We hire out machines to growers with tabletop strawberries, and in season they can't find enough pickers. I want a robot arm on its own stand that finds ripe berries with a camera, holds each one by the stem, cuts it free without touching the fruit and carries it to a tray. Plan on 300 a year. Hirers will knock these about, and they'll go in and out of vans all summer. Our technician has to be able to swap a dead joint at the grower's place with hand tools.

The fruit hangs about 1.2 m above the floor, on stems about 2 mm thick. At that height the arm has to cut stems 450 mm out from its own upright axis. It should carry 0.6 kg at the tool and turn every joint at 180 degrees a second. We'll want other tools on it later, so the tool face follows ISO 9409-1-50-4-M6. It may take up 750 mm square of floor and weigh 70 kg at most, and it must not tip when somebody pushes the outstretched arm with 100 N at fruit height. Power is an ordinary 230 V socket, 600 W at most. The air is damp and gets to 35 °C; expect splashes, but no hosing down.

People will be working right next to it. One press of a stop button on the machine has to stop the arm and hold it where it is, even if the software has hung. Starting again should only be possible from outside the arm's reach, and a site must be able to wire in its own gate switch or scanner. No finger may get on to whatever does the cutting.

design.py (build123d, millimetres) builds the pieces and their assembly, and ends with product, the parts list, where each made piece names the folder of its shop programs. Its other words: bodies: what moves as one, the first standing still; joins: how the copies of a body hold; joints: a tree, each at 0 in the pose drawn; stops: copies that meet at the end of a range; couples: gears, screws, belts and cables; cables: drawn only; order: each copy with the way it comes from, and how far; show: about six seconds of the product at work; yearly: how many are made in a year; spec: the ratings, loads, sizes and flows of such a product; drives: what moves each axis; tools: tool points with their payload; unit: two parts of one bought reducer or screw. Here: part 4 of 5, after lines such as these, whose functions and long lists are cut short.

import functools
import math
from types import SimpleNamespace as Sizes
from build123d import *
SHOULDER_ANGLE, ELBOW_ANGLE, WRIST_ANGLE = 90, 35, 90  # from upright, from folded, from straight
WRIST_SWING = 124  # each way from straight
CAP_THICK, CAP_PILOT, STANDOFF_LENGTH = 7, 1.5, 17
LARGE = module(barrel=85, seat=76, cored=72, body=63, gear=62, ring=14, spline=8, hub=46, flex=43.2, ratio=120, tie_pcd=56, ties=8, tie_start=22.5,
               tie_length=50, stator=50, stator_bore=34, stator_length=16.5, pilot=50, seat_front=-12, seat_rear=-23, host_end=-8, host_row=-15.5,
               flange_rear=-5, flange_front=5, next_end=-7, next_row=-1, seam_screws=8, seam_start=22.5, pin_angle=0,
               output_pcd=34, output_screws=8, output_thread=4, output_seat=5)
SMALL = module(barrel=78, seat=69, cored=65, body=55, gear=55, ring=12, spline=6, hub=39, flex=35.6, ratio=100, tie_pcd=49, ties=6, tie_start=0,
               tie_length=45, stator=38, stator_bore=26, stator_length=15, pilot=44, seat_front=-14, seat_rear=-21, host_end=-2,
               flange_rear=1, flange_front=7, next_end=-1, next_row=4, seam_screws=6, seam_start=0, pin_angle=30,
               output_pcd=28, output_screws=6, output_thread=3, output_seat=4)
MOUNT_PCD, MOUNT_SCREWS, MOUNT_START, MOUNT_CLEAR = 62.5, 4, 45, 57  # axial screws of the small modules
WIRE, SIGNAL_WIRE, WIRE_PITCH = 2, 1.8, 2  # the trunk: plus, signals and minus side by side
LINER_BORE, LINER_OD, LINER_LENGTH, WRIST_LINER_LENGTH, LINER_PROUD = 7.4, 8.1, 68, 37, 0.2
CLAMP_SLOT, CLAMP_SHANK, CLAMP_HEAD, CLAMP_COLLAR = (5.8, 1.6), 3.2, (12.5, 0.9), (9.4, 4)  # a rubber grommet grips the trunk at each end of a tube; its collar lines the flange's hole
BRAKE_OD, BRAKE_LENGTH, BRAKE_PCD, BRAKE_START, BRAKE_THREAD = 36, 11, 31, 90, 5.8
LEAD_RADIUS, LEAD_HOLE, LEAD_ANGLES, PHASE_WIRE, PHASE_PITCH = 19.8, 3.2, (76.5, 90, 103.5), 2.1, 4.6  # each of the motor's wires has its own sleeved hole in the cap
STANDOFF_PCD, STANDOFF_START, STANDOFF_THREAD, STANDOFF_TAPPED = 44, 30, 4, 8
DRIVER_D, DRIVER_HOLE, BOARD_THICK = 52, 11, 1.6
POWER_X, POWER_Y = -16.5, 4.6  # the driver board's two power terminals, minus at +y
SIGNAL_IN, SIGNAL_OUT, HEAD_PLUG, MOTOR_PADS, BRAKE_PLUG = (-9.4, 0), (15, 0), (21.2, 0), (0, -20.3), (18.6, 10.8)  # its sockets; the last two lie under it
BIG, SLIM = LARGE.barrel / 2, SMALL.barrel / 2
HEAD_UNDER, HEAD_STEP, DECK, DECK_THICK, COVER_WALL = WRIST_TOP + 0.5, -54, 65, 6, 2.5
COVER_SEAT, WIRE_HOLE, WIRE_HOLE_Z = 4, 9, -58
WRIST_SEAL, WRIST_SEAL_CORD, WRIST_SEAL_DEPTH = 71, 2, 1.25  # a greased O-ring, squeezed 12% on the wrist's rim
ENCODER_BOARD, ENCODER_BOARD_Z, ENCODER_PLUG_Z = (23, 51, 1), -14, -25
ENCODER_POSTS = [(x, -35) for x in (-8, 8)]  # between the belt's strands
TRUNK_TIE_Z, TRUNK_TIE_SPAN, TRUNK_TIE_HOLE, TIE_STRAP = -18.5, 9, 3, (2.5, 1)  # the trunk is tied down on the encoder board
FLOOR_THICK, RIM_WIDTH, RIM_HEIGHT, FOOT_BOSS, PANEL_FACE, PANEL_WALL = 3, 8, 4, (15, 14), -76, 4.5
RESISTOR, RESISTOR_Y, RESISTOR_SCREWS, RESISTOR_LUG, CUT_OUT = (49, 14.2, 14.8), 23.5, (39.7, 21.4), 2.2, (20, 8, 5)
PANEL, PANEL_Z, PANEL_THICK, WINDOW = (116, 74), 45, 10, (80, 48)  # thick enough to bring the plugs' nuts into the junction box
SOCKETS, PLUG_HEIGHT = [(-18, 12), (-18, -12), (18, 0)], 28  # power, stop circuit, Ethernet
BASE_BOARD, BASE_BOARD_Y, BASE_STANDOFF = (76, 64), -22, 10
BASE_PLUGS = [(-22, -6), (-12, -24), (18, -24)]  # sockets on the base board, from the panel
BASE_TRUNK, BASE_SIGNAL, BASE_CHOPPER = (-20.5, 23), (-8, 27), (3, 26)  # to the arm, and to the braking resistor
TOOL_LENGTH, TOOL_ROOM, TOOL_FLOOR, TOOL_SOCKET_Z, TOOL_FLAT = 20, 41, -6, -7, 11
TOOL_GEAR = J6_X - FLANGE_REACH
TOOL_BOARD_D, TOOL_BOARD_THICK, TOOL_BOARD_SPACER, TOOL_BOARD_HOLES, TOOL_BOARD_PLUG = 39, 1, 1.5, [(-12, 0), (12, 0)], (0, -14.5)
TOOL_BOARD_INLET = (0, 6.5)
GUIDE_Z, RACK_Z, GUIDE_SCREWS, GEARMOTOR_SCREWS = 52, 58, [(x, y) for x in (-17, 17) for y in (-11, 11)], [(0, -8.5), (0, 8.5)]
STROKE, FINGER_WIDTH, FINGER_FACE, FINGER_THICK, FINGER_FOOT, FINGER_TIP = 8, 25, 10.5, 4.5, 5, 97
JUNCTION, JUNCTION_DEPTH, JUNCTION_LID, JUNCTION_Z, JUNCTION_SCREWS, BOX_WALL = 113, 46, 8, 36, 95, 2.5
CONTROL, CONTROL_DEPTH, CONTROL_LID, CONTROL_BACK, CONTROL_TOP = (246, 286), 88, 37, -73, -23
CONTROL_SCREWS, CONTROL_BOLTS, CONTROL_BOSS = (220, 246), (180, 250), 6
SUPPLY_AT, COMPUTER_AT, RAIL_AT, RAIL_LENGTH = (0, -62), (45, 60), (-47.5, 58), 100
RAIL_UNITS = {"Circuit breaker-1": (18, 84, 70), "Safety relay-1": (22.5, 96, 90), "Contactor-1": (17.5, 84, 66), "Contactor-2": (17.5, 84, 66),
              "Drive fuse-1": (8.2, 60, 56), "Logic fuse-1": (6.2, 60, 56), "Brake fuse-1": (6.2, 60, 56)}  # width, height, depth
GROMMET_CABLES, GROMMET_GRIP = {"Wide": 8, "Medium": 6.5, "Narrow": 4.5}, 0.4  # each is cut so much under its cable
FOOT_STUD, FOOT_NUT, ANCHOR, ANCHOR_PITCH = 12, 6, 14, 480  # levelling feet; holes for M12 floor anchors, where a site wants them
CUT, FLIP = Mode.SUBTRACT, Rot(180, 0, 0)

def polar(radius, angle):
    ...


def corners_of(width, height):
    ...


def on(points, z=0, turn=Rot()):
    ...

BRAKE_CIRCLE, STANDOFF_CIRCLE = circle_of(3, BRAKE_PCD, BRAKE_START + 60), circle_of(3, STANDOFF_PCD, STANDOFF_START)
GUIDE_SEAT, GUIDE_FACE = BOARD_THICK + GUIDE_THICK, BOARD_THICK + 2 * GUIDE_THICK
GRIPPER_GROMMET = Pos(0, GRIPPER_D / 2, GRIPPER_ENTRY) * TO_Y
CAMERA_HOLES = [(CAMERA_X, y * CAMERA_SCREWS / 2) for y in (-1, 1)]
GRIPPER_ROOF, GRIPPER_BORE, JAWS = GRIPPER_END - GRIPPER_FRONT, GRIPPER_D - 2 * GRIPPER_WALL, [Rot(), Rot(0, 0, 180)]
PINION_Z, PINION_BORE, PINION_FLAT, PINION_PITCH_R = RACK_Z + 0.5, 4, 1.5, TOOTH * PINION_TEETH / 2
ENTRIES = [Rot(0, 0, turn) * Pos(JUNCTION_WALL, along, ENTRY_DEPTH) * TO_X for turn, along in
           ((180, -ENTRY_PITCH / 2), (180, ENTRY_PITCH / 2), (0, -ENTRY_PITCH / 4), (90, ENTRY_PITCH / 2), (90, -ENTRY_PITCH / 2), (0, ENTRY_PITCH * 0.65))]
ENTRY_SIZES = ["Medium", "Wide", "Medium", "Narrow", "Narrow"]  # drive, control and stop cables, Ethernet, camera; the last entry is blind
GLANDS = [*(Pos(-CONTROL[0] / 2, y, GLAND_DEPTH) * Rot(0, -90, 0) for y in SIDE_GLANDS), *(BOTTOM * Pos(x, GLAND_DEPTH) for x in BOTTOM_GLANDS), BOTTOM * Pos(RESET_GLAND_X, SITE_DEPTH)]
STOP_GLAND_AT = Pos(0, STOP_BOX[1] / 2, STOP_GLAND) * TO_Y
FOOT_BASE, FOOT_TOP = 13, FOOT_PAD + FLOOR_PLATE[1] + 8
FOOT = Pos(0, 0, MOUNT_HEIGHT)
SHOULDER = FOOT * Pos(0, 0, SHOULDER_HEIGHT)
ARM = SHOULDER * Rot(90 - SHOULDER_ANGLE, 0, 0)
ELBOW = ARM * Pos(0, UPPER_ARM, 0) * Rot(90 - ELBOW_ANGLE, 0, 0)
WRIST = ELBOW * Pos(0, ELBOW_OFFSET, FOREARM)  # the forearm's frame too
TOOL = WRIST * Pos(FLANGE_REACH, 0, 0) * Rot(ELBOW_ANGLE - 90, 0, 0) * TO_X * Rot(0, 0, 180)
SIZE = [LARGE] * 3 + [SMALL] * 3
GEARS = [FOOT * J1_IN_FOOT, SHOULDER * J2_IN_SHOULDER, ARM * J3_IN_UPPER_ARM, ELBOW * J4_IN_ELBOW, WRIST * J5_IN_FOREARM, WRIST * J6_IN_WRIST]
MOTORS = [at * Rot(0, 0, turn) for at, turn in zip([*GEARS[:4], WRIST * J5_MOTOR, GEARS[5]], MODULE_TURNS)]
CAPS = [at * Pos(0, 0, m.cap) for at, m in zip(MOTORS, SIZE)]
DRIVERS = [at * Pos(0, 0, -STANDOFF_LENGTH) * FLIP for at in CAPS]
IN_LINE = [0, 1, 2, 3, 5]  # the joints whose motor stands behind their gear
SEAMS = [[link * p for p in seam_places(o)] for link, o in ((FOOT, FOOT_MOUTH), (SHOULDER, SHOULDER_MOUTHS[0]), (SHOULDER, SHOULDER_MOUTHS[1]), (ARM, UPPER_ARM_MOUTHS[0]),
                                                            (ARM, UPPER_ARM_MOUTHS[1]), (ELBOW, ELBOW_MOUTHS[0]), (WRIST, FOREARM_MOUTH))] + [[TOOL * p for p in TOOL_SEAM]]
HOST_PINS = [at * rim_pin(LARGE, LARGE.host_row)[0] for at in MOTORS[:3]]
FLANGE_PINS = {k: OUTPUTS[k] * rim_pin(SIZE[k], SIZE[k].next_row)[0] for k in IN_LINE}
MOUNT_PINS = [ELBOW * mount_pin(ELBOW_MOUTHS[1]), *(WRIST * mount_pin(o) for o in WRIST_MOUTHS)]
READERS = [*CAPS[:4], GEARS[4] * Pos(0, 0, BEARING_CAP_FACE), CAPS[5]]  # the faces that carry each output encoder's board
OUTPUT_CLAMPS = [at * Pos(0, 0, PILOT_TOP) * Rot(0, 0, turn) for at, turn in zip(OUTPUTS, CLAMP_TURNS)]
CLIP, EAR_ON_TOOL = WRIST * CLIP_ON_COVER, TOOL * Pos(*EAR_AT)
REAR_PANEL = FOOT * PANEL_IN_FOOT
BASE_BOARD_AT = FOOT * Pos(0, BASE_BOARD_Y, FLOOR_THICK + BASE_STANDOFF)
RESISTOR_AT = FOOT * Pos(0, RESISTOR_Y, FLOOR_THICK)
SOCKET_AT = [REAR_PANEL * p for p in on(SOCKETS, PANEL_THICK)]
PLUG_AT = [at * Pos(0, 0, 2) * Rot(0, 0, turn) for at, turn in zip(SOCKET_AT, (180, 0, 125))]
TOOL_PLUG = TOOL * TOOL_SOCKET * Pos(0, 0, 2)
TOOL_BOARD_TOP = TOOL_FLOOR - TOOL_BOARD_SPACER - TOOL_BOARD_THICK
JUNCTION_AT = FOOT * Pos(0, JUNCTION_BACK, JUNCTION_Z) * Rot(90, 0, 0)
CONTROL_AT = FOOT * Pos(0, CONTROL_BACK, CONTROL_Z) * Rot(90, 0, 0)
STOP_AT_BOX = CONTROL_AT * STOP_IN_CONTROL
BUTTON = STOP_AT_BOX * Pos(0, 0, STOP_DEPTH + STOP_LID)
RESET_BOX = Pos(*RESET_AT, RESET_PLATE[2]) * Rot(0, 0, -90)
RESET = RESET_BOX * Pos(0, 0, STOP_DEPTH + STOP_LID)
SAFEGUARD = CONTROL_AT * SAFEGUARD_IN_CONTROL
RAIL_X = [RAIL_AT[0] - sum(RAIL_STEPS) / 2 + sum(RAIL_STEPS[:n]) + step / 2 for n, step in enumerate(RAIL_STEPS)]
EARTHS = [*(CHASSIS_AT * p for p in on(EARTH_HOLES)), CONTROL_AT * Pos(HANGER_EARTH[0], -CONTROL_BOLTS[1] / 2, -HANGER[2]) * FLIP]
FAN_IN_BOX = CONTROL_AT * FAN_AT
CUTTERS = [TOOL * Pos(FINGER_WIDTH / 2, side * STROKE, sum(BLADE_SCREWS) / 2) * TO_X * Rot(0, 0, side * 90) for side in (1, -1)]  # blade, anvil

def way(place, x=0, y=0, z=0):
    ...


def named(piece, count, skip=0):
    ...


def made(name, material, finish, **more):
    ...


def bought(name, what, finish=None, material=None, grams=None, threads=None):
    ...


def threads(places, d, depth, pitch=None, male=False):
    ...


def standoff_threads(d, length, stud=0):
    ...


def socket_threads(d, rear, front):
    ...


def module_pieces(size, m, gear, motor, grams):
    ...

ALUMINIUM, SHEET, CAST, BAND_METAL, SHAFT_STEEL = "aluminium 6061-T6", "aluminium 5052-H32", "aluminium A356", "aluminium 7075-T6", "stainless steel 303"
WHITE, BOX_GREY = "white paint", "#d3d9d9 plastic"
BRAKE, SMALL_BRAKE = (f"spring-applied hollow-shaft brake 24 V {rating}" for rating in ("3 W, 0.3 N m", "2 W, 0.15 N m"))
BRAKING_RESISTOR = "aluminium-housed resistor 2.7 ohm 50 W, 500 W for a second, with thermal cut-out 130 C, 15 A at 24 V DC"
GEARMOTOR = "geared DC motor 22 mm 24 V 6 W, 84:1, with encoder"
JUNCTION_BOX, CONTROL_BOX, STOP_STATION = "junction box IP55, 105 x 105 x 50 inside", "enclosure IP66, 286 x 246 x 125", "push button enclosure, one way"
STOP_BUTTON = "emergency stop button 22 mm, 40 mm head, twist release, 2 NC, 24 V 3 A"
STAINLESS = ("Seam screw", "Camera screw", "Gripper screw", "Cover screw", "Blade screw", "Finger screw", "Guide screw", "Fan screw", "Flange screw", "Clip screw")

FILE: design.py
# Every machine screw on the arm and the tool is set with medium thread locker.
STANDARD = {"Seam screw": "ISO10642 M3x8", "Floor screw": "ISO10642 M3x8", "Resistor screw": "ISO4762 M3x5", "Standoff screw": "ISO10642 M3x6", "Fan screw": "ISO7380 M4x30", "Fan nut": "ISO4032 M4",
            "Guide screw": "ISO10642 M3x12", "Tool screw": "ISO10642 M6x20", "Mount screw": "ISO4762 M3x12", "Large output screw": "ISO4762 M4x10", "Flange screw": "ISO4762 M4x10",
            "Wrist motor screw": "ISO4762 M3x12", "Wrist gear screw": "ISO4762 M3x20", "Output screw": "ISO4762 M3x10", "Camera screw": "ISO4762 M3x8", "Foot bolt": "ISO4762 M6x25",
            "Brake screw": "ISO4762 M2x16", "Driver screw": "ISO4762 M2.5x8", "Tool board screw": "ISO4762 M2x5", "Gripper motor screw": "ISO4762 M2x10", "Finger screw": "ISO4762 M2x8",
            "Stop box bolt": "ISO4762 M4x10", "Reset plate screw": "ISO4762 M4x8", "Cover screw": "ISO7380 M3x8", "Motor plate screw": "ISO7380 M3x8", "Gripper screw": "ISO7380 M3x8", "Base board screw": "ISO7380 M3x6",
            "Panel screw": "ISO7380 M3x16", "Junction screw": "ISO7380 M3x10", "Chassis screw": "ISO7380 M4x6", "Earth screw": "ISO7380 M4x6", "Control box bolt": "ISO7380 M6x16",
            "Blade screw": "ISO10642 M2x8", "Terminal screw": "TAPPING 2.9x19", "Stop lid screw": "TAPPING 2.9x13", "Reset lid screw": "TAPPING 2.9x13", "Clip screw": "TAPPING 2.9x9.5",
            "Stop box nut": "ISO4032 M4", "Foot nut": "ISO4035 M12",
            "Output dowel": "ISO2338 3x8", "Tool dowel": "ISO2338 6x16", "Foot dowel": "ISO2338 4x12", "Rotor bearing outer ring": "BEARING 6802", "Rotor bearing inner ring": "BEARING 6802",
            "Wrist seal": f"ORING {WRIST_SEAL}x{WRIST_SEAL_CORD}"}
PIECES = [
    *(made(link, CAST, WHITE) for link in ("Foot", "Shoulder", "Upper arm", "Elbow", "Forearm", "Wrist")),
    made("Forearm cover", "PA12", WHITE), made("Tool flange", ALUMINIUM, "aluminium"),
    made("Grey band", "PC", "#7f8497 plastic", flexible=True), made("Silver band", BAND_METAL, "aluminium", flexible=True), made("Forearm band", BAND_METAL, "aluminium", flexible=True),
    made("Foot floor", SHEET, "aluminium"), made("Rear panel", SHEET, WHITE), made("Panel gasket", "foam", "black rubber"),
    *(made(board, "FR4", "green plastic") for board in ("Base board", "Driver board", "Wrist encoder board", "Tool board")),
    module_pieces("Large", LARGE, 17, "frameless servo motor 50 x 16, 24 V 115 W, 3600 rpm, 0.3 N m, 0.9 peak", (78, 36, 130, 105, 88, 22, 42)),
    module_pieces("Small", SMALL, 14, "frameless servo motor 38 x 15, 24 V 40 W, 0.1 N m, 0.32 peak", (42, 16, 98, 60, 60, 15, 26)),
    made("Wrist motor housing", ALUMINIUM, "aluminium"), made("Wrist bearing cap", ALUMINIUM, "aluminium"), made("Wrist cable tube", ALUMINIUM, "aluminium"),
    made("Wrist output flange", ALUMINIUM, "aluminium"), made("Wrist input shaft", SHAFT_STEEL, "steel"), made("Motor plate", SHEET, "aluminium"),
    bought("Input bearing outer ring", "double row ball bearing 3802-2RS, 15 x 24 x 7", "steel", "steel", 6), bought("Input bearing inner ring", "double row ball bearing 3802-2RS, 15 x 24 x 7", "steel", "steel", 4),
    *(bought(f"{use} pulley", f"timing pulley GT2, 40 teeth, {flanges}, 14 mm D bore", "aluminium", "aluminium", 7) for use, flanges in (("Gear", "one flange"), ("Motor", "two flanges"))),
    bought("Belt", "timing belt GT2, 264 x 6", "black rubber", "rubber CR", 3),
    bought("Wave spring", "wave spring washer for a 24 mm bearing, free height 1.5, 30 N", "blackened steel", "spring steel", 0.4),  # drawn flat at its fitted 0.7
    bought("Lead sleeve", "silicone sleeving 2.6 x 3.3", "white plastic", "silicone", 0.1), made("Wire guide", "PA12", "white plastic"),
    *(bought(liner, f"PTFE sleeving {LINER_BORE} x {LINER_OD}, {length} long", "white plastic", "PTFE", grams) for liner, length, grams in (("Wire liner", LINER_LENGTH, 1.1), ("Wrist wire liner", WRIST_LINER_LENGTH, 0.6))),
    bought("Trunk clamp", "split grommet for an 8 mm hole and 2 x 6 flat cable, with a collar", "black rubber", "rubber NBR", 0.4), bought("Trunk tie", "cable tie 2.5 wide", "black plastic", "PA6", 0.1),
    bought("Socket sleeve", "silicone sleeving 6.2 x 7.2", "white plastic", "silicone", 0.1),
    bought("Deck bush", "nylon cable bush for a 9 mm hole", "black plastic", "PA6", 0.3), bought("Tool board spacer", "nylon spacer 2.2 x 4.5 x 1.5", "white plastic", "PA6", 0.1),
    bought("Shaft seal", "radial shaft seal 15 x 21 x 3", "black rubber", "rubber NBR", 1),
    bought("Brake magnet", BRAKE, "blackened steel", "steel", 48), bought("Brake disc", BRAKE, "brass", "steel", 7),
    bought("Small brake magnet", SMALL_BRAKE, "blackened steel", "steel", 48), bought("Small brake disc", SMALL_BRAKE, "brass", "steel", 7),
    bought("Motor encoder ring", "reflective optical code ring 26 mm, absolute, on an aluminium hub", "aluminium", "aluminium", 2.5),
    bought("Output encoder ring", "two-pole magnetic encoder ring 18 x 10 x 1.8, sintered NdFeB N42SH", "nickel", "steel", 2.4), bought("Tube bush", "self-lubricating polyamide bush 10 x 11 x 2", "grey plastic", "PA6", 0.1),
    *(bought(f"{use} pin", "spring pin ISO 8752, 3 x 6", "blackened steel", "spring steel", 0.2) for use in ("Rim", "Mount")),
    bought("Braking resistor", BRAKING_RESISTOR, "brass", "aluminium", 28), bought("Thermal cut-out", BRAKING_RESISTOR, "white plastic", "ceramic", 3),
    bought("Driver standoff", "hexagon standoff M2.5 x 17, male-female", "aluminium", "aluminium", 0.8, standoff_threads(2.5, STANDOFF_LENGTH, STANDOFF_THREAD)),
    bought("Base standoff", "hexagon standoff M3 x 10, tapped through", "aluminium", "aluminium", 0.6, standoff_threads(3, BASE_STANDOFF)),
    bought("Spacer", "nylon spacer 3.2 x 7 x 2", "white plastic", "PA6", 0.1),
    *({**bought(f"{use} socket", f"panel socket M12 {code}", "nickel", "brass", 14, socket_threads(12, 10, 9)),
       **bought(f"{use} plug", f"angled plug M12 {code}", "black plastic", "PA6", 18, threads([Pos(0, 0, 9)], 12, 9, 1))}
      for use, code in (("Power", "L-coded, 4 pins, 63 V 16 A each"), ("Stop", "A-coded, 8 pins, 30 V 2 A"), ("Ethernet", "D-coded"))),
    bought("Tool socket", "panel socket M8, 6 pins, 30 V 1.5 A", "nickel", "brass", 5, socket_threads(8, 8, 7)),
    bought("Tool plug", "angled plug M8, 6 pins, 30 V 1.5 A", "black plastic", "PA6", 7, threads([Pos(0, 0, 7)], 8, 7, 1)),
    made("Camera bracket", SHEET, "#8d8599 paint"), made("Gripper base", ALUMINIUM, "aluminium"), made("Gripper housing", "PA12", WHITE),
    made("Gripper guide", ALUMINIUM, "aluminium"), made("Rack keeper", "stainless steel 304", "stainless steel"), made("Pinion", SHAFT_STEEL, "steel"), made("Rack", "brass C360", "brass"),
    made("Finger", ALUMINIUM, "black anodised"),
    made("Blade", "stainless steel 420", "stainless steel"), made("Anvil", "acetal (POM)", "black plastic"), made("Blade guard", "PA12", "black plastic"), made("Pad", "foam", "black rubber"),
    bought("Arm strap", "rubber-backed hook-and-loop strap 12 wide, with a clip for 4.5 mm cable", "black rubber", "rubber CR", 5), bought("Lead clip", "P-clip for 4.5 mm cable", "black plastic", "PA6", 0.4),
    bought("Ear bush", "split grommet for an 8 mm hole and 4.5 mm cable", "black rubber", "rubber EPDM", 0.4),
    bought("Camera", "stereo depth camera, USB 5 V 2 W", "#39323f paint", "aluminium", 72, threads(on([(0, y) for _, y in CAMERA_HOLES], 0, FLIP), 3, 5)),
    bought("Gripper motor", GEARMOTOR, "steel", "steel", 85, threads(on(GEARMOTOR_SCREWS), 2, 5)), bought("Gripper motor shaft", GEARMOTOR, "steel", "steel", 2),
    bought("Lead grommet", "grommet for a 7 mm hole", "black rubber", "rubber EPDM", 0.5), bought("Lead bush", "split sealing bush for a 12 mm hole and 4.5 mm cable", "black rubber", "rubber EPDM", 1),
    *(bought(f"{size} tie", f"cable tie 2.5 wide, round {cable} mm cable as its strain relief", "black plastic", "PA6", 0.2) for size, cable in GROMMET_CABLES.items()),
    bought("Junction box", JUNCTION_BOX + ", base", BOX_GREY, "PP", 90, threads(on(corners_of(JUNCTION_SCREWS, JUNCTION_SCREWS), JUNCTION_DEPTH), 5, 16)),
    bought("Junction lid", JUNCTION_BOX + ", lid", BOX_GREY, "PP", 40),
    *(bought(f"{box} lid screw", "slotted captive lid screw, 5 x 15", "#b9c0c2 plastic", "PA6", 1, threads([Pos()], 5, 15, male=True)) for box in ("Junction", "Control")),
    *(bought(f"{size} grommet", f"stepped grommet for a 24 mm hole, cut for {cable} mm cable", BOX_GREY, "TPE", 2) for size, cable in GROMMET_CABLES.items()),
    bought("Blind grommet", "stepped grommet for a 24 mm hole, uncut", BOX_GREY, "TPE", 2), bought("Mains plug", "earthed mains plug CEE 7/7, 250 V 16 A", "black plastic", "PVC", 40),
    bought("Terminal strip", "terminal strip, 8 poles, 250 V 10 A", "light grey plastic", "PA6", 18),
    bought("Control box", CONTROL_BOX + ", base", BOX_GREY, "PC V0", 715, threads(on(corners_of(*CONTROL_SCREWS), CONTROL_DEPTH), 5, 16)),
    bought("Control lid", CONTROL_BOX + ", lid", BOX_GREY, "PC V0", 405), bought("Gland", "GLAND M16", BOX_GREY),
    bought("Gland nut", "gland lock nut M16 x 1.5", BOX_GREY, "PA6", 1, threads([Pos(0, 0, 5)], 16, 5, 1.5)),
    bought("Fan", "axial fan 70 x 15, 24 V 3.6 W, 60 m3/h, 50 Pa", "black plastic", "PBT", 50), bought("Fan filter", "filter guard for a 70 mm fan, IP54", BOX_GREY, "ABS", 17),
    bought("Vent", "vent strip with filter mat, 20 wide, cut to 214", BOX_GREY, "ABS", 9),
    bought("Safeguard socket", "panel socket M12 A-coded, 8 pins, 30 V 2 A", "nickel", "brass", 14, socket_threads(12, 10, 9)),
    bought("Safeguard nut", "lock nut M12 x 1", "nickel", "brass", 2, threads([Pos(0, 0, 3)], 12, 3, 1)),
    bought("Safeguard plug", "bridging plug M12 A-coded, 8 pins", "yellow plastic", "PA6", 10, threads([Pos(0, 0, 9)], 12, 9, 1)),
    made("Reset plate", SHEET, "aluminium"), made("Chassis plate", SHEET, "aluminium"), bought("DIN rail", f"top-hat rail 35 x 7.5, {RAIL_LENGTH} long", "zinc steel", "steel", 32),
    bought("Power supply", "enclosed power supply 230 V to 24 V, 600 W, fused", "aluminium", "aluminium", 950), bought("Vision computer", "fanless vision computer 24 V 25 W", "black paint", "aluminium", 380),
    bought("Circuit breaker", "residual-current circuit breaker and mains switch 230 V 6 A, 30 mA, 1 pole + N", "light grey plastic", "PA6 V0", 130),
    bought("Safety relay", "two-channel safety relay 24 V 2 W, with monitored reset and feedback loop", "yellow plastic", "PA6 V0", 160),
    bought("Contactor", "contactor, coil 24 V 3 W, 25 A at 24 V DC, with mirror contact", "grey plastic", "PA6 V0", 130),
    bought("Drive fuse", "fuse terminal 8.2 wide, 30 A, with blade fuse 20 A", "grey plastic", "PA6 V0", 22),
    *(bought(f"{rail} fuse", f"fuse terminal 6.2 wide, 6.3 A, with fuse 5 x 20, {amps} A slow", "grey plastic", "PA6 V0", 16) for rail, amps in (("Logic", 2.5), ("Brake", 1))),
    bought("Reset button", "flush push button 22 mm, momentary", "blue plastic", "PA6", 14, threads([Pos()], 22, 10, 1, True)),
    bought("Reset contacts", "switch contact block with ring nut, 1 NO, 24 V 3 A", "dark grey plastic", "PA6", 18, threads([Pos()], 22, 8.5, 1)),
    bought("Earth tag", "tinned earth ring terminal M4, serrated", "nickel", "brass", 0.4),
    *({**bought(f"{use} box", STOP_STATION + ", base", "#aeb9bb plastic", "PC", 38), **bought(f"{use} lid", STOP_STATION + ", lid", "#aeb9bb plastic", "PC", 13),
       **bought(f"{use} gland", "short cable gland M12", BOX_GREY, "PA6", 3, threads([Pos()], 12, 8, 1.5, True)),
       **bought(f"{use} gland nut", "gland lock nut M12 x 1.5", BOX_GREY, "PA6", 0.5, threads([Pos(0, 0, 4)], 12, 4, 1.5))} for use in ("Stop", "Reset")),
    bought("Stop collar", STOP_BUTTON, "yellow plastic", "PA6", 10, threads([Pos()], 22, 10, 1, True)), bought("Stop button", STOP_BUTTON, "#d8142c plastic", "PA6", 15),
    bought("Stop contacts", "switch contact block with ring nut, 2 NC, 24 V 3 A", "dark grey plastic", "PA6", 25, threads([Pos()], 22, 8.5, 1)),
    *(made(piece, "mild steel S235", WHITE) for piece in ("Arm plate", "Column", "Hanger", "Floor plate")),
    bought("Machine foot", "levelling foot 50 with rubber sole, M12 x 30", "black rubber", "steel", 110, threads([Pos(0, 0, FOOT_TOP)], FOOT_STUD, FOOT_TOP - FOOT_BASE, male=True)),
    *(bought(name, what, "stainless steel" if name in STAINLESS else None) for name, what in STANDARD.items()),
]


def joint_copies(k):
    """The names of one joint's copies."""
    size, i, line = ("Large", "Small")[k // 3], k % 3, IN_LINE.index(k) if k in IN_LINE else None
    m, brake, screw = (LARGE, "Brake", "Large output screw") if k < 3 else (SMALL, "Small brake", "Output screw")
    sized = {key: f"{size} {piece}-{i + 1}" for key, piece in dict(
        cap="rear cap", shaft="rotor shaft", stator="stator", magnet="magnet rotor", outer="crossed roller outer ring", inner="crossed roller inner ring",
        spline="circular spline", flex="flexspline", cam="wave generator", nose_seal="nose seal").items()}
    j = Sizes(**sized, spring=f"Wave spring-{k + 1}", brake=f"{brake} magnet-{i + 1}", disc=f"{brake} disc-{i + 1}", code=f"Motor encoder ring-{k + 1}", board=f"Driver board-{k + 1}",
              dowel=f"Output dowel-{k + 1}", sleeves=named("Lead sleeve", 3, 3 * k), guide=f"Wire guide-{k + 1}", clamp=f"Trunk clamp-{k + 1}", output_code=f"Output encoder ring-{k + 1}", bush=f"Tube bush-{k + 1}",
              outers=named("Rotor bearing outer ring", 2, 2 * k), inners=named("Rotor bearing inner ring", 2, 2 * k),
              brake_screws=named("Brake screw", 3, 3 * k), standoffs=named("Driver standoff", 3, 3 * k), board_screws=named("Driver screw", 3, 3 * k),
              output_screws=named(screw, m.output_screws, m.output_screws * i), host_pin=[f"Rim pin-{k + 1}"] if m is LARGE else [])
    j.gear = [j.outer, j.inner, j.spline, j.flex, j.nose_seal, j.cam]
    if line is None:
        j.housing, j.tube, j.ties, j.seal, j.v_ring = "Wrist motor housing-1", "Wrist cable tube-1", named("Wrist motor screw", SMALL.ties), [], []
        j.flange, j.flange_pin, j.reader, j.liner, j.board_clamp = "Wrist output flange-1", [], "Wrist encoder board-1", "Wrist wire liner-1", []
    else:
        n = i if k < 3 else i // 2
        j.housing, j.tube, j.ties = f"{size} housing-{n + 1}", f"{size} cable tube-{n + 1}", named(f"{size} tie bolt", m.ties, m.ties * n)
        j.seal, j.v_ring, j.liner, j.board_clamp = [f"Shaft seal-{line + 1}"], [f"{size} V-ring-{n + 1}"], f"Wire liner-{line + 1}", [f"Trunk clamp-{len(OUTPUT_CLAMPS) + line + 1}"]
        j.flange, j.flange_pin, j.reader = f"{size} output flange-{n + 1}", [f"Rim pin-{len(HOST_PINS) + line + 1}"], j.board
    j.fixed = [j.housing, j.cap, *j.sleeves, j.stator, j.outer, j.spline, j.spring, j.brake, j.board, j.bush, *j.outers, *j.ties, *j.brake_screws, *j.standoffs, *j.board_screws,
               j.guide, *j.board_clamp, *j.seal, *j.v_ring, *j.host_pin]
    j.output = [j.inner, j.flex, j.nose_seal, j.flange, j.liner, j.clamp, j.tube, j.dowel, j.output_code, *j.output_screws, *j.flange_pin]
    j.rotor = [j.shaft, j.magnet, j.disc, j.code, *j.inners, "Motor pulley-1" if line is None else j.cam]
    return j


J = [joint_copies(k) for k in range(6)]
SEAM = [named("Seam screw", len(ring_of), sum(map(len, SEAMS[:n]))) for n, ring_of in enumerate(SEAMS)]
MOUNT = [named("Mount screw", MOUNT_SCREWS, MOUNT_SCREWS * n) for n in range(3)]
GROMMETS = [*(f"{size} grommet-{ENTRY_SIZES[:n + 1].count(size)}" for n, size in enumerate(ENTRY_SIZES)), "Blind grommet-1"]
ENCODER_STANDOFFS, ENCODER_SCREWS = (named(piece, len(ENCODER_POSTS), len(J) * len(STANDOFF_CIRCLE)) for piece in ("Driver standoff", "Driver screw"))
LINKS = ["frame", "shoulder", "upper arm", "elbow", "forearm", "wrist", "tool"]
AXES = ["base", "shoulder pitch", "elbow pitch", "forearm roll", "wrist pitch", "tool roll"]
SENSE = [1, -1, 1, 1, -1, 1]  # of each axis against its gear's Z
# Each axis alone; in some poses the tool or the forearm would meet the foot or the boxes first, and the controller has to stop short
RANGES = [[-360, 360], [-150 - SHOULDER_ANGLE, 150 - SHOULDER_ANGLE], [-3.5 - ELBOW_ANGLE, 300 - ELBOW_ANGLE], [-360, 360], [-WRIST_SWING - WRIST_ANGLE, WRIST_SWING - WRIST_ANGLE], [-360, 360]]
CUTTER, GUARD = ["Blade-1", "Anvil-1"], [["Blade guard-1"], []]
GRIP_ANGLE = -math.degrees(STROKE / PINION_PITCH_R)  # without play; the jaws are closed on motor current, which turns the pinion some 3 degrees further

BODIES = {
    "frame": ["Floor plate-1", "Foot-1"],
    "shoulder": ["Shoulder-1", *J[0].output, *SEAM[1], *SEAM[2], *J[1].fixed, "Silver band-1", "Grey band-2"],
    "upper arm": ["Upper arm-1", *J[1].output, *SEAM[3], *SEAM[4], *J[2].fixed, "Silver band-2", "Arm strap-1"],
    "elbow": ["Elbow-1", *J[2].output, *SEAM[5], *J[3].fixed, *MOUNT[0], "Mount pin-1", "Forearm band-1"],
    "forearm": ["Forearm-1", *J[3].output, *SEAM[6], *J[4].fixed, "Forearm cover-1", *named("Cover screw", 4), "Motor plate-1", *named("Motor plate screw", 7), "Wrist bearing cap-1",
                "Input bearing outer ring-1", *named("Wrist gear screw", SMALL.ties), "Belt-1", "Deck bush-1", "Wrist seal-1", J[4].reader, *ENCODER_STANDOFFS, *ENCODER_SCREWS,
                "Trunk tie-1", "Lead clip-1", "Clip screw-1"],
    "wrist": ["Wrist-1", *J[4].output, *MOUNT[1], *J[5].fixed, *MOUNT[2], *named("Mount pin", 2, 1)],
    "tool": ["Tool flange-1", *J[5].output, *SEAM[7], "Tool board-1", *named("Tool board spacer", 2), *named("Tool board screw", 2), "Tool socket-1", "Socket sleeve-1", "Tool plug-1", "Camera bracket-1",
             "Camera-1", *named("Camera screw", 2), "Tool dowel-1", "Gripper base-1", *named("Tool screw", 4), "Gripper housing-1", *named("Gripper screw", 3), "Lead grommet-1",
             *named("Narrow tie", 2, 2), "Ear bush-1", "Gripper guide-1", "Rack keeper-1", *named("Guide screw", 4), "Gripper motor-1", *named("Gripper motor screw", 2)],
    **{f"{axis} rotor": j.rotor for axis, j in zip(AXES, J)},
    "wrist input": ["Wrist input shaft-1", J[4].cam, "Input bearing inner ring-1", "Gear pulley-1"],
    "pinion": ["Pinion-1", "Gripper motor shaft-1"],
    **{finger: [f"Rack-{n + 1}", f"Finger-{n + 1}", f"Pad-{n + 1}", CUTTER[n], *named("Finger screw", 2, 2 * n), *named("Blade screw", 2, 2 * n), *GUARD[n]]
       for n, finger in enumerate(("near finger", "far finger"))},
}

JOINS = [
    *(["Column-1", piece, "weld"] for piece in ("Floor plate-1", "Arm plate-1", "Hanger-1", "Hanger-2")),  # MIG fillets
    *(join for j in J for join in ([j.stator, j.housing, "glue"], [j.magnet, j.shaft, "glue"], [j.code, j.shaft, "glue"], [j.tube, j.inner, "glue"], [j.output_code, j.tube, "glue"], [j.bush, j.reader, "glue"],
                                   [j.dowel, j.flange, "press"], *([sleeve, j.cap, "press"] for sleeve in j.sleeves), [j.outers[0], j.housing, "glue"], *([inner, j.shaft, "press"] for inner in j.inners),
                                   [j.liner, j.tube, "press"], [j.clamp, j.inner, "press"], *([clamp, j.guide, "press"] for clamp in j.board_clamp),
                                   *([piece, j.housing, "press"] for piece in j.seal + j.host_pin), *([seal, j.outer, "press"] for seal in j.v_ring), *([pin, j.flange, "press"] for pin in j.flange_pin))),
    *([pin, link, "press"] for pin, link in zip(named("Mount pin", 3), ("Elbow-1", "Wrist-1", "Wrist-1"))), *([dowel, "Arm plate-1", "press"] for dowel in named("Foot dowel", 2)),
    *([J[k].cam, J[k].shaft, "glue"] for k in IN_LINE), [J[4].cam, "Wrist input shaft-1", "glue"], ["Gear pulley-1", "Wrist input shaft-1", "glue"], ["Motor pulley-1", J[4].shaft, "glue"],
    ["Input bearing outer ring-1", "Wrist bearing cap-1", "glue"], ["Input bearing inner ring-1", "Wrist input shaft-1", "press"],
    # The bands are held by double-sided tape, floor, panel and forearm cover bedded on non-setting sealant; all peel off
    ["Foot floor-1", "Foot-1", "glue"], ["Rear panel-1", "Foot-1", "glue"], ["Forearm cover-1", "Forearm-1", "glue"],
    *([band, link, "glue"] for band, link in (("Grey band-1", "Foot-1"), ("Grey band-2", "Shoulder-1"), ("Silver band-1", "Shoulder-1"), ("Silver band-2", "Upper arm-1"), ("Forearm band-1", "Elbow-1"))),
    ["Tool dowel-1", "Tool flange-1", "press"], ["Pinion-1", "Gripper motor shaft-1", "glue"], ["Pad-1", "Finger-1", "glue"], ["Pad-2", "Finger-2", "glue"],
    ["Lead grommet-1", "Gripper housing-1", "snap"], ["Lead bush-1", "Junction box-1", "press"], ["Deck bush-1", "Forearm-1", "glue"],
    ["Socket sleeve-1", "Tool flange-1", "press"], *([vent, "Control box-1", "glue"] for vent in named("Vent", 2)), ["Panel gasket-1", "Rear panel-1", "glue"],
    ["Arm strap-1", "Upper arm-1", "clamp"], ["Ear bush-1", "Camera bracket-1", "snap"],
    *([grommet, "Junction box-1", "snap"] for grommet in GROMMETS),
    *([unit, "DIN rail-1", "snap"] for unit in RAIL_UNITS),
]


def put(copies, place=None, travel=40, x=0, y=0, z=1):
    step = {"put": [copies] if isinstance(copies, str) else list(copies)}
    return {**step, "from": way(place, x, y, z), "travel": travel} if place is not None else step


def put_behind(copies, place, travel=40):
    return put(copies, place, travel, z=-1)


def put_each(copies, places, travel=14):
    return [put(copy, place, travel) for copy, place in zip(copies, places)]


def group(name, steps, place, travel, **direction):
    return [{"group": name, "steps": [step for step in steps if step.get("put") != []]}, put("@" + name, place, travel, **direction)]


def reader_steps(k, standoffs):
    """The output's encoder ring, and the board that reads it."""
    j, at = J[k], READERS[k]
    return [put_behind(j.output_code, at, 10), put_behind(standoffs, at, 20), *group(f"{AXES[k]} reader", [put(j.reader), put(j.bush, at, 8)], at, 10, z=-1)]


def motor_steps(k):
    """Both bearings are pressed on the shaft by their inner rings; the front one's outer ring slides into its glued seat as the set goes in."""
    j, at = J[k], MOTORS[k]
    board = reader_steps(k, j.standoffs) if k in IN_LINE else [put_behind(j.standoffs, at, 20), put_behind(j.board, at, 10)]
    return [put(j.housing), *put_each(j.host_pin, HOST_PINS[k:]), put(j.seal, at, 20), put_behind(j.stator, at),
            *group(f"{AXES[k]} rotor set", [put(j.shaft), put([j.outers[0], j.inners[0]], at, 25), put_behind(j.magnet, at), put_behind([j.outers[1], j.inners[1]], at)], at, 60, z=-1),
            *group(f"{AXES[k]} cap", [put(j.cap), put(j.spring, at, 15), put_behind(j.sleeves, at, 12)], at, 30, z=-1),
            *([put(j.gear, at, 25)] if k in IN_LINE else []), put_behind(j.ties, at, 55), *([put_behind(j.tube, at, 80), put_behind(j.liner, at, 75)] if k in IN_LINE else []),
            put_behind([j.brake, j.disc], at, 25), put_behind(j.brake_screws, at, 20), put_behind(j.code, at, 10), *board,
            put_behind(j.guide, at, 12), put_behind(j.board_screws, at, 12), put_behind(j.board_clamp, at, 8)]

def output_steps(k):
    """The dowel is pressed into the loose flange, whose front lies on the anvil, so no press force goes through the gear or its bearing."""
    j, at = J[k], GEARS[k]
    return [*([put(j.v_ring, at, 20)] if j.v_ring else []), put(j.clamp, at, 10),
            *group(f"{AXES[k]} flange", [put(j.flange), put_behind(j.dowel, at, 10), *put_each(j.flange_pin, [FLANGE_PINS.get(k)])], at, 25), put(j.output_screws, at, 15)]


def joint_steps(k, screws, places=None):
    fixing = put_each(screws, places) if places else [put(screws, GEARS[k], 30)]
    return [*group(f"{AXES[k]} module", motor_steps(k), GEARS[k], 100), *fixing, *output_steps(k)]


def link_steps(link, k, seam):
    return [put(link, GEARS[k], 30), *put_each(SEAM[seam], SEAMS[seam])]


ORDER = [
    put("Floor plate-1"), put("Column-1", FOOT), put("Arm plate-1", FOOT), put(named("Hanger", 2), CONTROL_AT), put(named("Foot dowel", 2), FOOT, 15),
    *(step for foot, nut in zip(named("Machine foot", 4), named("Foot nut", 4)) for step in group(f"set {foot}", [put(foot), put(nut, FOOT, 30)], FOOT, 25, z=-1)),
    *group("foot", [
        put("Foot-1"),
        *group("floor", [put("Foot floor-1"), put(["Braking resistor-1", "Thermal cut-out-1"], FOOT, 20), put(named("Resistor screw", 2), FOOT, 20),
                         put(named("Base standoff", 4), FOOT, 10), put_behind(named("Standoff screw", 4), FOOT, 10), put("Base board-1", FOOT, 10),
                         put(named("Base board screw", 4), FOOT, 10)], FOOT, 50, z=-1),
        put_behind(named("Floor screw", 3), FOOT, 15),
        *group("panel", [put("Rear panel-1"), put(["Power socket-1", "Stop socket-1", "Ethernet socket-1"], REAR_PANEL, 15)], REAR_PANEL, 20),
        put(named("Panel screw", 4), REAR_PANEL, 20)], FOOT, 20),
    put(named("Flange screw", 2), FOOT, 15), put_behind(named("Foot bolt", 4), FOOT, 30),
    *joint_steps(0, SEAM[0], SEAMS[0]), *link_steps("Shoulder-1", 0, 1),
    *joint_steps(1, SEAM[2], SEAMS[2]), *link_steps("Upper arm-1", 1, 3),
    *joint_steps(2, SEAM[4], SEAMS[4]), *link_steps("Elbow-1", 2, 5),
    put("Mount pin-1", MOUNT_PINS[0], 20), *joint_steps(3, MOUNT[0]), *link_steps("Forearm-1", 3, 6), put("Wrist seal-1", GEARS[4], 10),
    *group("wrist", [
        put("Wrist-1"), *put_each(named("Mount pin", 2, 1), MOUNT_PINS[1:], 25),
        *group("wrist gear", [put(J[4].gear), put_behind(J[4].tube, GEARS[4]), put_behind(J[4].liner, GEARS[4], 45), *output_steps(4)], GEARS[4], 20, z=-1),
        put_behind(MOUNT[1], GEARS[4], 30), *joint_steps(5, MOUNT[2])], GEARS[4], 45),
    *group("wrist input", [put("Wrist bearing cap-1"), *group("input set", [put("Wrist input shaft-1"), put_behind(["Input bearing outer ring-1", "Input bearing inner ring-1"], GEARS[4], 15)],
                                                              GEARS[4], 25, z=-1)], GEARS[4], 35, z=-1),
    put_behind(named("Wrist gear screw", SMALL.ties), GEARS[4], 25),
    put("Deck bush-1", MOTORS[4], 12),
    *group("wrist motor", [*motor_steps(4), put("Motor plate-1", MOTORS[4], 20), put(named("Motor plate screw", 3), MOTORS[4], 12)], MOTORS[4], 60),
    put(["Gear pulley-1", "Motor pulley-1"], MOTORS[4], 12), {"put": ["Belt-1"], "in_place": "wound"}, put(named("Motor plate screw", 4, 3), MOTORS[4], 12),
    *reader_steps(4, ENCODER_STANDOFFS), put_behind(ENCODER_SCREWS, READERS[4], 10), {"put": ["Trunk tie-1"], "in_place": "tied"},
    put("Forearm cover-1", MOTORS[4], 30), put(named("Cover screw", 4), MOTORS[4], 25),
    *({"put": [band], "in_place": "opened"} for band in ("Grey band-1", "Silver band-1", "Grey band-2", "Silver band-2", "Forearm band-1")),
    *group("tool flange", [put("Tool flange-1"), put("Socket sleeve-1", TOOL_PLUG, 20), put("Tool socket-1", TOOL_PLUG, 15), put_behind(named("Tool board spacer", 2), TOOL, 20),
                           put_behind("Tool board-1", TOOL, 20), put_behind(named("Tool board screw", 2), TOOL, 20), put("Tool dowel-1", TOOL, 15)], TOOL, 20),
    *put_each(SEAM[7], SEAMS[7]), put("Tool plug-1", TOOL_PLUG, 15),
    *group("camera", [put("Camera bracket-1"), put("Camera-1", TOOL, 10), put_behind(named("Camera screw", 2), TOOL, 12)], TOOL, 20),
    put("Gripper base-1", TOOL, 20), put(named("Tool screw", 4), TOOL, 25),
    *group("gripper", [
        put("Gripper housing-1"), put("Lead grommet-1", TOOL * GRIPPER_GROMMET, 10),
        *group("jaw drive", [put("Gripper guide-1"), put_behind(["Gripper motor-1", "Gripper motor shaft-1"], TOOL, 20), put(named("Gripper motor screw", 2), TOOL, 20),
                             put("Pinion-1", TOOL, 12), put(named("Rack", 2), TOOL, 12), put("Rack keeper-1", TOOL, 12)], TOOL, 65, z=-1),
        put(named("Guide screw", 4), TOOL, 14), {"put": ["Narrow tie-3"], "in_place": "tied"},
        *(step for n, jaw in enumerate(JAWS) for step in group(f"finger {n + 1}", [
            put(f"Finger-{n + 1}"), put(f"Pad-{n + 1}", TOOL * jaw, 6, y=-1, z=0), put(CUTTER[n], CUTTERS[n], 6), put(GUARD[n], CUTTERS[n], 16, x=-1, z=0),
            put(named("Blade screw", 2, 2 * n), CUTTERS[n], 10)], TOOL, 10)),
        *(put(screw, TOOL, 28) for screw in named("Finger screw", 4))], TOOL, 15),
    put(named("Gripper screw", 3), TOOL, 12),
    *group("control box", [
        put("Control box-1"), *put_each(named("Gland", len(GLANDS)), [CONTROL_AT * p for p in GLANDS]), *put_each(named("Gland nut", len(GLANDS)), [CONTROL_AT * p * FLIP for p in GLANDS]),
        put_behind(named("Vent", 2), CONTROL_AT, 10), put("Fan filter-1", FAN_IN_BOX, 10), put_behind("Fan-1", FAN_IN_BOX, 10), put(named("Fan screw", 4), FAN_IN_BOX, 35), put_behind(named("Fan nut", 4), FAN_IN_BOX, 12),
        *group("stop box", [put("Stop box-1"), put("Stop gland-1", STOP_AT_BOX * STOP_GLAND_AT, 12), put_behind("Stop gland nut-1", STOP_AT_BOX * STOP_GLAND_AT, 10)], STOP_AT_BOX, 15),
        put(named("Stop box bolt", 2), STOP_AT_BOX, 50), put_behind(named("Stop box nut", 2), STOP_AT_BOX, 12),
        *group("stop lid", [put("Stop lid-1"), put(["Stop collar-1", "Stop button-1"], BUTTON, 15), put_behind("Stop contacts-1", BUTTON, 20)], BUTTON, 35),
        put(named("Stop lid screw", 4), BUTTON, 20)], CONTROL_AT, 20),
    *group("chassis", [put("Chassis plate-1"), put("DIN rail-1", CONTROL_AT, 10), put(named("Chassis screw", 2, 8), CONTROL_AT, 12),
                       *(put(unit, CONTROL_AT, 10) for unit in RAIL_UNITS),
                       put(["Power supply-1", "Vision computer-1", *named("Earth tag", 2)], CONTROL_AT, 20), put([*named("Chassis screw", 8), *named("Earth screw", 2)], CONTROL_AT, 45)], CONTROL_AT, 90),
    put(named("Control box bolt", 4), CONTROL_AT, 90), put("Earth tag-3", EARTHS[2], 10), put("Earth screw-3", EARTHS[2], 10),
    put("Safeguard socket-1", SAFEGUARD, 15), put_behind("Safeguard nut-1", SAFEGUARD, 10), put("Safeguard plug-1", SAFEGUARD, 15),
    put(["Panel gasket-1", *named("Spacer", 4)], REAR_PANEL, 15),
    *group("junction box", [put("Junction box-1"), *put_each(GROMMETS, [JUNCTION_AT * p for p in ENTRIES], 10),
                            put("Terminal strip-1", JUNCTION_AT, 40), put(named("Terminal screw", 2), JUNCTION_AT, 45)], JUNCTION_AT, 12),
    put(named("Junction screw", 4), JUNCTION_AT, 50), {"put": ["Lead bush-1"], "path": [way(FOOT, z=1)[:2] + [11], [0, -35, 0]]},
    put(["Power plug-1", "Stop plug-1", "Ethernet plug-1"], JUNCTION_AT, 60),
    {"put": [grommet.replace("grommet", "tie") for grommet in GROMMETS[:-1]], "in_place": "tied"},
    put("Junction lid-1", JUNCTION_AT, 12), put(named("Junction lid screw", 4), JUNCTION_AT, 20),
    put("Control lid-1", CONTROL_AT, 30), put(named("Control lid screw", 4), CONTROL_AT, 40), put("Mains plug-1", FOOT),
    *group("reset station", [put("Reset box-1"), put_behind("Reset plate-1", RESET_BOX, 10), put(named("Reset plate screw", 2), RESET_BOX, 50),
                             put("Reset gland-1", RESET_BOX * STOP_GLAND_AT, 12), put_behind("Reset gland nut-1", RESET_BOX * STOP_GLAND_AT, 10),
                             *group("reset lid", [put("Reset lid-1"), put("Reset button-1", RESET, 15), put_behind("Reset contacts-1", RESET, 20)], RESET, 35),
                             put(named("Reset lid screw", 4), RESET, 20)], RESET, 20),
    {"put": ["Arm strap-1"], "in_place": "wound"}, put("Lead clip-1", CLIP, 10), put("Clip screw-1", CLIP, 12), put("Ear bush-1", TOOL, 10), {"put": ["Narrow tie-4"], "in_place": "tied"},
]

# Supply and signals
#   230 V, 3 A: mains plug, cord, residual-current breaker, power supply (25 A). The earth core has a tag of its own on the chassis plate; a second lead earths the stand, and with it the arm.
#   24 V drives, 18 A with every joint at its rated torque and speed; the controller holds their sum to 20 A: power supply, two contactors in series, drive fuse (20 A),
#     drive cable (2 x 2.5 mm2), Power plug and socket (two contacts a pole), base board (XT60 plugs), then the trunk from one driver board to the next through the hollow shafts.
#     Its power pair is 1.5 mm2 FEP; the ring lugs of one length and the next lie on the same terminal (plus M3, minus M4), so no board carries another's current.
#     Each driver has 300 uF of its own, so its switching ripple stays off the trunk. The minus is never switched, and is the one return of everything in the arm.
#   24 V brakes, 0.7 A: power supply, brake fuse (1 A), two contacts of the safety relay, control cable, terminal strip, Stop plug, base board, then the trunk's signal cable,
#     beside the RS-485 pair. It alone feeds the brakes (3 W, the small ones 2 W; socket J4 of each driver board) and the gate drivers.
#   24 V logic, 1.4 A: power supply, logic fuse (2.5 A), then safety relay, contactor coils, vision computer and fan. The base board's 0.1 A comes from the brake fuse, ahead of the relay.
#   Each motor (limited to 8 A, the small ones to 4 A): the bridge of its driver board, pads J3, three wires of 0.5 mm2.
#   Braking energy, up to 260 W for a tenth of a second when joints 1 to 3 stop together: the base board's chopper and the braking resistor (270 W at 27 V), in series with its thermal cut-out.
#   The motor's optical ring and the output's magnet are read by heads under each driver board; the output of joint 5 by the wrist encoder board, on its driver's socket J7.
#   Gripper motor and its encoder (0.4 A, 0.8 when it cuts): a 1 A fuse on the last driver board, its signal cable, the tool board's bridge, Tool socket and plug, gripper lead.
#   Stop button: both contacts by the stop cable, terminal strip and control cable to the safety relay, which drops both contactors and the brakes' rail: the gates shut and the brakes close
#     whatever the controllers do. It closes again only on the reset button, by the reset lead and through both contactors' mirror contacts.
#   Safeguard: both channels also run through the Safeguard socket, which has 24 V for a scanner too. The site's gate switch or scanner takes the place of the bridging plug.
#   Camera (5 V, 0.4 A): USB from the vision computer, which commands the base board over Ethernet.
# A brake's two cores and each signal cable are drawn as one cable, and the plugs and lugs on the boards are left out
# The trunk is fitted as three finished leads, one after the other, before its split clamps and the output flange: the signal plug (6.6 across its corners) and the lugs (6.6 wide) pass the liners.
# It is gripped at both ends of each tube, with 1.5 to spare between, so it twists there and nowhere else.
# In joints 1 and 4, which make a whole turn each way, it lies flat in the middle of the range; plus and minus change sides in the next link.
# Each length is cut 100 longer than drawn, so that a joint can be drawn out of its link and unplugged; the spare is looped and tied in the link
# The camera lead has a loop across each pair of joints: 596, 526 and 210 long between its holders. While it is plugged in, the controller holds the axes to these limits,
# within which each loop has 15 or more to spare: base -90 to 180, shoulder -135 to 30, elbow -30 to 90, forearm roll -135 to 135, wrist pitch -180 to 15, tool roll -120 to 30.
WIRE_BEND, SIGNAL_BEND, BLACK = 6.3, 5.6, "black rubber"
CORES = ((1, WIRE, "red plastic"), (0, SIGNAL_WIRE, "blue plastic"), (-1, WIRE, "black plastic"))
LUG_IN, LUG_OUT, PLUG_TOP, SIDE_PLUG, POWER_SOCKET_TOP = BOARD_THICK + 4, BOARD_THICK + 6, BOARD_THICK + 6.3, 1.5, BOARD_THICK + 10
OVER_PLUG, OVER_CLAMP = PLUG_TOP + SIGNAL_BEND, GUIDE_FACE + 11
CROSSED, CROSS_RUN, CROSS_STEP = (0, 3), 15, 4.5  # the lengths of the trunk whose plus and minus change sides, within that run and one so far ahead of the other


def spots(body, place, *points):
    return [(body, (place * Pos(*p)).position) for p in points]


def fixed(*points):
    return spots("frame", FOOT, *points)


def cable(d, finish, stations):
    """Stations are (body, point, direction); where the direction is None, the neighbours give it."""
    points = [stations[0][1], *(station[1] for station in stations), stations[-1][1]]
    heading = lambda k: (points[k + 1] - points[k]).normalized() * (points[k + 2] - points[k + 1]).length + (points[k + 2] - points[k + 1]).normalized() * (points[k + 1] - points[k]).length
    return {"d": d, "finish": finish, "through": [[body, [round(v, 2) for v in p], [round(v, 4) for v in (along or heading(k)).normalized()]] for k, (body, p, along) in enumerate(stations)]}


def bent(corners, radii, side=Vector()):
    """Stations along straights and arcs, each with the direction that side has come to have there."""
    out = [(*corners[0], (corners[1][1] - corners[0][1]).normalized(), side)]
    for (_, before), (body, here), (_, after), radius in zip(corners, corners[1:], corners[2:], radii):
        into, onward = (here - before).normalized(), (after - here).normalized()
        if into.cross(onward).length < 0.001:
            out.append((body, here, into, side))
            continue
        angle, pivot = into.get_angle(onward), Axis((0, 0, 0), into.cross(onward))
        spoke = into.cross(pivot.direction) * radius
        centre = here - into * radius * math.tan(math.radians(angle / 2)) - spoke
        steps = math.ceil(angle / 31)
        for turn in (angle * k / steps for k in range(steps + 1)):
            if (centre + spoke.rotate(pivot, turn) - out[-1][1]).length > 0.5:
                out.append((body, centre + spoke.rotate(pivot, turn), into.rotate(pivot, turn), side.rotate(pivot, turn)))
        side = side.rotate(pivot, angle)
    return out[:len(out) - ((out[-1][1] - corners[-1][1]).length < 0.5)] + [(*corners[-1], (corners[-1][1] - corners[-2][1]).normalized(), side)]


def wire(d, finish, corners):
    return cable(d, finish, [station[:3] for station in bent(corners, [3.3 * d] * len(corners))])


def trunk(leave, corners, arrive, first, last, easy=WIRE_BEND):
    """Plus, signals and minus run side by side along the corners, plus toward first at one end and toward last at the other, and twist where they cross the joint.
    leave and arrive give the corners of each one's own way over the boards."""
    stations = bent(corners, [easy] * len(corners), Vector(first))
    twist = stations[-1][3].get_signed_angle(Vector(last), stations[-1][2])
    k = max(range(1, len(stations)), key=lambda k: (stations[k][0] != stations[k - 1][0], (stations[k][1] - stations[k - 1][1]).length))
    (body, start, along, side), end = stations[k - 1], stations[k][1]
    turned_by = lambda side, along, share: side.rotate(Axis((0, 0, 0), along), twist * share)
    stations[k:] = [*((body, start + (end - start) * share, None, turned_by(side, along, share)) for share in (0.25, 0.5, 0.75)),
                    *((body, p, along, turned_by(side, along, 1)) for body, p, along, side in stations[k:])]
    leads = []
    for n, d, finish in CORES:
        run, radii = [(body, p + side * n * WIRE_PITCH, along) for body, p, along, side in stations], [WIRE_BEND if n else SIGNAL_BEND] * 4
        ends = bent([*leave(n), run[0][:2]], radii)[:-1], bent([run[-1][:2], *arrive(n)], radii)[1:]
        leads.append(cable(d, finish, [station[:3] for station in (*ends[0], *run, *ends[1])]))
    return leads


def straight(pair):
    return [(*spot, pair[1][1] - pair[0][1]) for spot in pair]


def draped(d, finish, first, between, last):
    """A cable that leaves and arrives in a straight line (two spots each), and hangs freely between, where no holder keeps it straight."""
    return cable(d, finish, [*straight(first), *((*spot, None)[:3] for spot in between), *straight(last)])


def looped(d, finish, y, start, z, end):
    """A wire in the control box, from one terminal (x, z) over the height z to another."""
    return wire(d, finish, fixed((start[0], y, start[1]), (start[0], y, z), (end[0], y, z), (end[0], y, end[1])))


def on_driver(k, *points):
    return spots(LINKS[k], DRIVERS[k], *points)


def into_driver(k, reach, n):
    """The power pair turns toward its terminals at that reach from the axis."""
    if n:
        return on_driver(k, (-reach, -n * WIRE_PITCH, LUG_IN), (POWER_X, -n * POWER_Y, LUG_IN))
    return on_driver(k, (POWER_X - 3, 0, OVER_PLUG), (*SIGNAL_IN, OVER_PLUG), (*SIGNAL_IN, PLUG_TOP))


def crossed_into_driver(k, reach, n):
    """Plus turns off the joint's axis first and minus after it, each to the other's side; the signals pass over both."""
    height, reach = (DRIVERS[k].inverse() * OUTPUT_CLAMPS[k - 1]).position.Z, reach + CROSS_STEP * (n > 0)
    turn_off = (-reach - CROSS_RUN, n * WIRE_PITCH, height) if n else (-reach - CROSS_RUN / 2, 0, max(height, OVER_PLUG))
    return [*on_driver(k, turn_off), *into_driver(k, reach, n)]


def out_of_driver(k, n):
    if n:
        return on_driver(k, (POWER_X, -n * POWER_Y, LUG_OUT), *([(0, -n * WIRE_PITCH, OVER_CLAMP)] if k in IN_LINE else []))
    return on_driver(k, (*SIGNAL_OUT, PLUG_TOP), (*SIGNAL_OUT, OVER_PLUG), *([(0, 0, OVER_PLUG)] if k in IN_LINE else []))


def through_output(k):
    return spots(LINKS[k + 1], OUTPUT_CLAMPS[k], (0, 0, -CLAMP_SHANK), (0, 0, CLAMP_HEAD[1]))


def on_base_board(p, z):
    return spots("frame", BASE_BOARD_AT, (*p, z))


def motor_leads(k):
    m, radius, turn = SIZE[k], math.hypot(*BRAKE_PLUG) + 0.5, -math.degrees(math.atan2(*BRAKE_PLUG[::-1]))
    way_out = [(LEAD_RADIUS, m.rear + 2.5)] if m is LARGE else [(LEAD_RADIUS - 1.4, m.rear + 5.5), (LEAD_RADIUS, m.rear + 2)]
    return [*(wire(PHASE_WIRE, f"{colour} plastic", spots(LINKS[k], MOTORS[k], *((*polar(r, angle), z) for r, z in [*way_out, (LEAD_RADIUS, m.cap - 3)]), (n * PHASE_PITCH, -MOTOR_PADS[1], m.board)))
              for n, angle, colour in zip((1, 0, -1), LEAD_ANGLES, ("brown", "black", "grey"))),
            wire(1.2, "yellow plastic", spots(LINKS[k], CAPS[k] * Rot(0, 0, turn), (BRAKE_OD / 2, 0, -3), (radius, 0, -3), (radius, 0, 4.3 - STANDOFF_LENGTH)))]


BREAKER_X, RELAY_X, K1_X, K2_X, DRIVE_X, LOGIC_X, BRAKE_X = RAIL_X
IN_CLAMP, ON_ENCODER, UNDER_ENCODER = (0, 0, GUIDE_FACE - CLAMP_SHANK), DECK + STANDOFF_LENGTH + ENCODER_BOARD[2] + WIRE / 2, DECK + STANDOFF_LENGTH - SIDE_PLUG
TRUNK_WAYS = [  # from each driver board to the next, and the reach there
    ([*on_driver(0, IN_CLAMP), *through_output(0), *spots("shoulder", SHOULDER, (0, 0, -70))], 29),
    ([*on_driver(1, IN_CLAMP), *through_output(1), *spots("upper arm", ARM, (120, 0, 0), (120, 60, 0), (122, 110, 0), (126, 130, 0))], 40),
    ([*on_driver(2, IN_CLAMP), *through_output(2), *spots("elbow", ELBOW, (0, 0, 0), (0, 25, 1))], 37),
    ([*on_driver(3, IN_CLAMP), *through_output(3)], 29),
    ([*on_driver(4, (21.3, 0, OVER_PLUG)), *spots("forearm", WRIST, (0, 5.5, -66), (0, 16, -61.3), (0, 44, -61.3), (0, 58, WIRE_HOLE_Z), (0, ON_ENCODER, WIRE_HOLE_Z),
                                                  (0, ON_ENCODER, TRUNK_TIE_Z + 3), (0, ON_ENCODER + 4.3, 0)),
      *through_output(4), *spots("wrist", WRIST, (0, 30, 0), (-25, 30, 0))], 30),
]
CABLES = [
    *(lead for k in range(6) for lead in motor_leads(k)),
    *(wire(WIRE, finish, [*(spot for z in (POWER_SOCKET_TOP, POWER_SOCKET_TOP + 22) for spot in on_base_board((BASE_TRUNK[0], BASE_TRUNK[1] + 3.6 * n), z)),
                          *on_driver(0, (-33, -n * WIRE_PITCH, LUG_IN + 14)), *into_driver(0, 33, n)]) for n, _, finish in CORES[::2]),
    wire(SIGNAL_WIRE, "blue plastic", [*on_base_board(BASE_SIGNAL, PLUG_TOP), *on_base_board(BASE_SIGNAL, 20), *on_driver(0, (*SIGNAL_IN, 20), (*SIGNAL_IN, PLUG_TOP))]),
    *(lead for k, (corners, reach) in enumerate(TRUNK_WAYS)
      for lead in trunk(functools.partial(out_of_driver, k), corners, functools.partial(crossed_into_driver if k in CROSSED else into_driver, k + 1, reach),
                        way(DRIVERS[k], y=-1), way(DRIVERS[k + 1], y=1 if k in CROSSED else -1), 12 if k < 3 else WIRE_BEND)),
    wire(1.4, "grey plastic", [*on_driver(4, (HEAD_PLUG[0] + 2, 0, BOARD_THICK + SIDE_PLUG), (28.4, 0, BOARD_THICK + SIDE_PLUG)),
                               *spots("forearm", WRIST, (0, 44, -63.5), (0, 58, -60.3), (0, 69, -60.3), (6, UNDER_ENCODER - 5, -60.3), (6, UNDER_ENCODER, -50), (0, UNDER_ENCODER, -42),
                                      (0, UNDER_ENCODER, ENCODER_PLUG_Z - 2.5))]),
    *(wire(1.6, "white plastic", [*on_base_board((BASE_CHOPPER[0] + 2.5 * n, BASE_CHOPPER[1]), BOARD_THICK + 16), *on_base_board((BASE_CHOPPER[0] + 2.5 * n, BASE_CHOPPER[1]), 25),
                                  *spots("frame", RESISTOR_AT, (x, 0, 35), (x, 0, z))]) for n, x, z in ((-1, -34, RESISTOR[2] / 2 + 1), (1, 5, RESISTOR[2] + CUT_OUT[2]))),
    wire(1.6, "white plastic", spots("frame", RESISTOR_AT, (CUT_OUT[0] / 2, 0, RESISTOR[2] + 2.5), (34, 0, RESISTOR[2] + 2.5), (34, 0, RESISTOR[2] / 2 + 1))),
    cable(SIGNAL_WIRE, "blue plastic", [station[:3] for station in bent([*out_of_driver(5, 0), *on_driver(5, IN_CLAMP)], [SIGNAL_BEND] * 2)
                                        + bent(spots("tool", TOOL, (0, WIRE_PITCH, TOOL_GEAR), (0, WIRE_PITCH, TOOL_BOARD_TOP - SIDE_PLUG), (0, 2.5 - TOOL_BOARD_INLET[1], TOOL_BOARD_TOP - SIDE_PLUG)), [SIGNAL_BEND])]),
    wire(1.8, "grey plastic", spots("tool", TOOL, (0, 3 - TOOL_BOARD_PLUG[1], TOOL_BOARD_TOP - 1), (0, TOOL_BOARD_D / 2, TOOL_BOARD_TOP - 0.95), (0, SLIM - 9, TOOL_SOCKET_Z))),
    # rear panel to base board
    *(wire(d, finish, [*spots("frame", SOCKET_AT[n], (0, 0, -10)), *on_base_board(BASE_PLUGS[n], PANEL_Z + SOCKETS[n][1] - FLOOR_THICK - BASE_STANDOFF), *on_base_board(BASE_PLUGS[n], top)])
      for n, (d, finish, top) in enumerate(((4, "red plastic", POWER_SOCKET_TOP), (2.4, "grey plastic", BOARD_THICK + 4.2), (3, "blue plastic", BOARD_THICK + 4.2)))),
    # drive cable, control cable, stop cable, Ethernet
    draped(GROMMET_CABLES["Medium"], BLACK, fixed((-38, -109, 57), (-39, -109, 57)),
           fixed((-56, -109, 54.6), (-66, -109, 53.4), (-88, -102, 44), (-114, -90, 20), (-140, -82, -13), (-167, -85, -61), (-178, -96, -102), (-182, -112, -144), (-170, -119, -170)), fixed((-148, -120, -178), (-113, -120, -178))),
    draped(GROMMET_CABLES["Wide"], BLACK, fixed((-12, -107, 12), (-14, -107, 12.3)),
           fixed((-35, -108, 16.3), (-54, -109, 17.9), (-65, -109, 18.2), (-88, -111, 26), (-115, -115, 39), (-164, -117, 37), (-209, -120, 8), (-227, -120, -35), (-215, -120, -70), (-188, -120, -89)), fixed((-150, -120, -94), (-113, -120, -94))),
    draped(GROMMET_CABLES["Medium"], BLACK, fixed((15, -106, 8), (15.5, -106, 9)), fixed((34, -108, 24.5), (53, -109, 27), (64, -109, 27), (90, -115, 22), (122, -117, 2), (145, -118, -26)), fixed((152, -118, -54), (152, -118, -87))),
    draped(GROMMET_CABLES["Narrow"], "light grey plastic", spots("frame", PLUG_AT[2], (20, 0, PLUG_HEIGHT - 7), (21, 0, PLUG_HEIGHT - 7)),
           fixed((-5.4, -109, 73), (-16.2, -109, 88), (-18.3, -109, 100), (-31, -105, 120), (-60, -95, 125), (-81, -85, 100), (-84, -75, 57), (-88, -65, 20), (-91, -56, -31), (-92, -52, -160), (-84, -56, -310),
                 (-66, -78, -366), (-49, -110, -362)), fixed((-45, -120, -334), (-45, -120, -300))),
    wire(3, BLACK, fixed((2, -109, 33), (18, -109, 33), (9, -104, 8))),
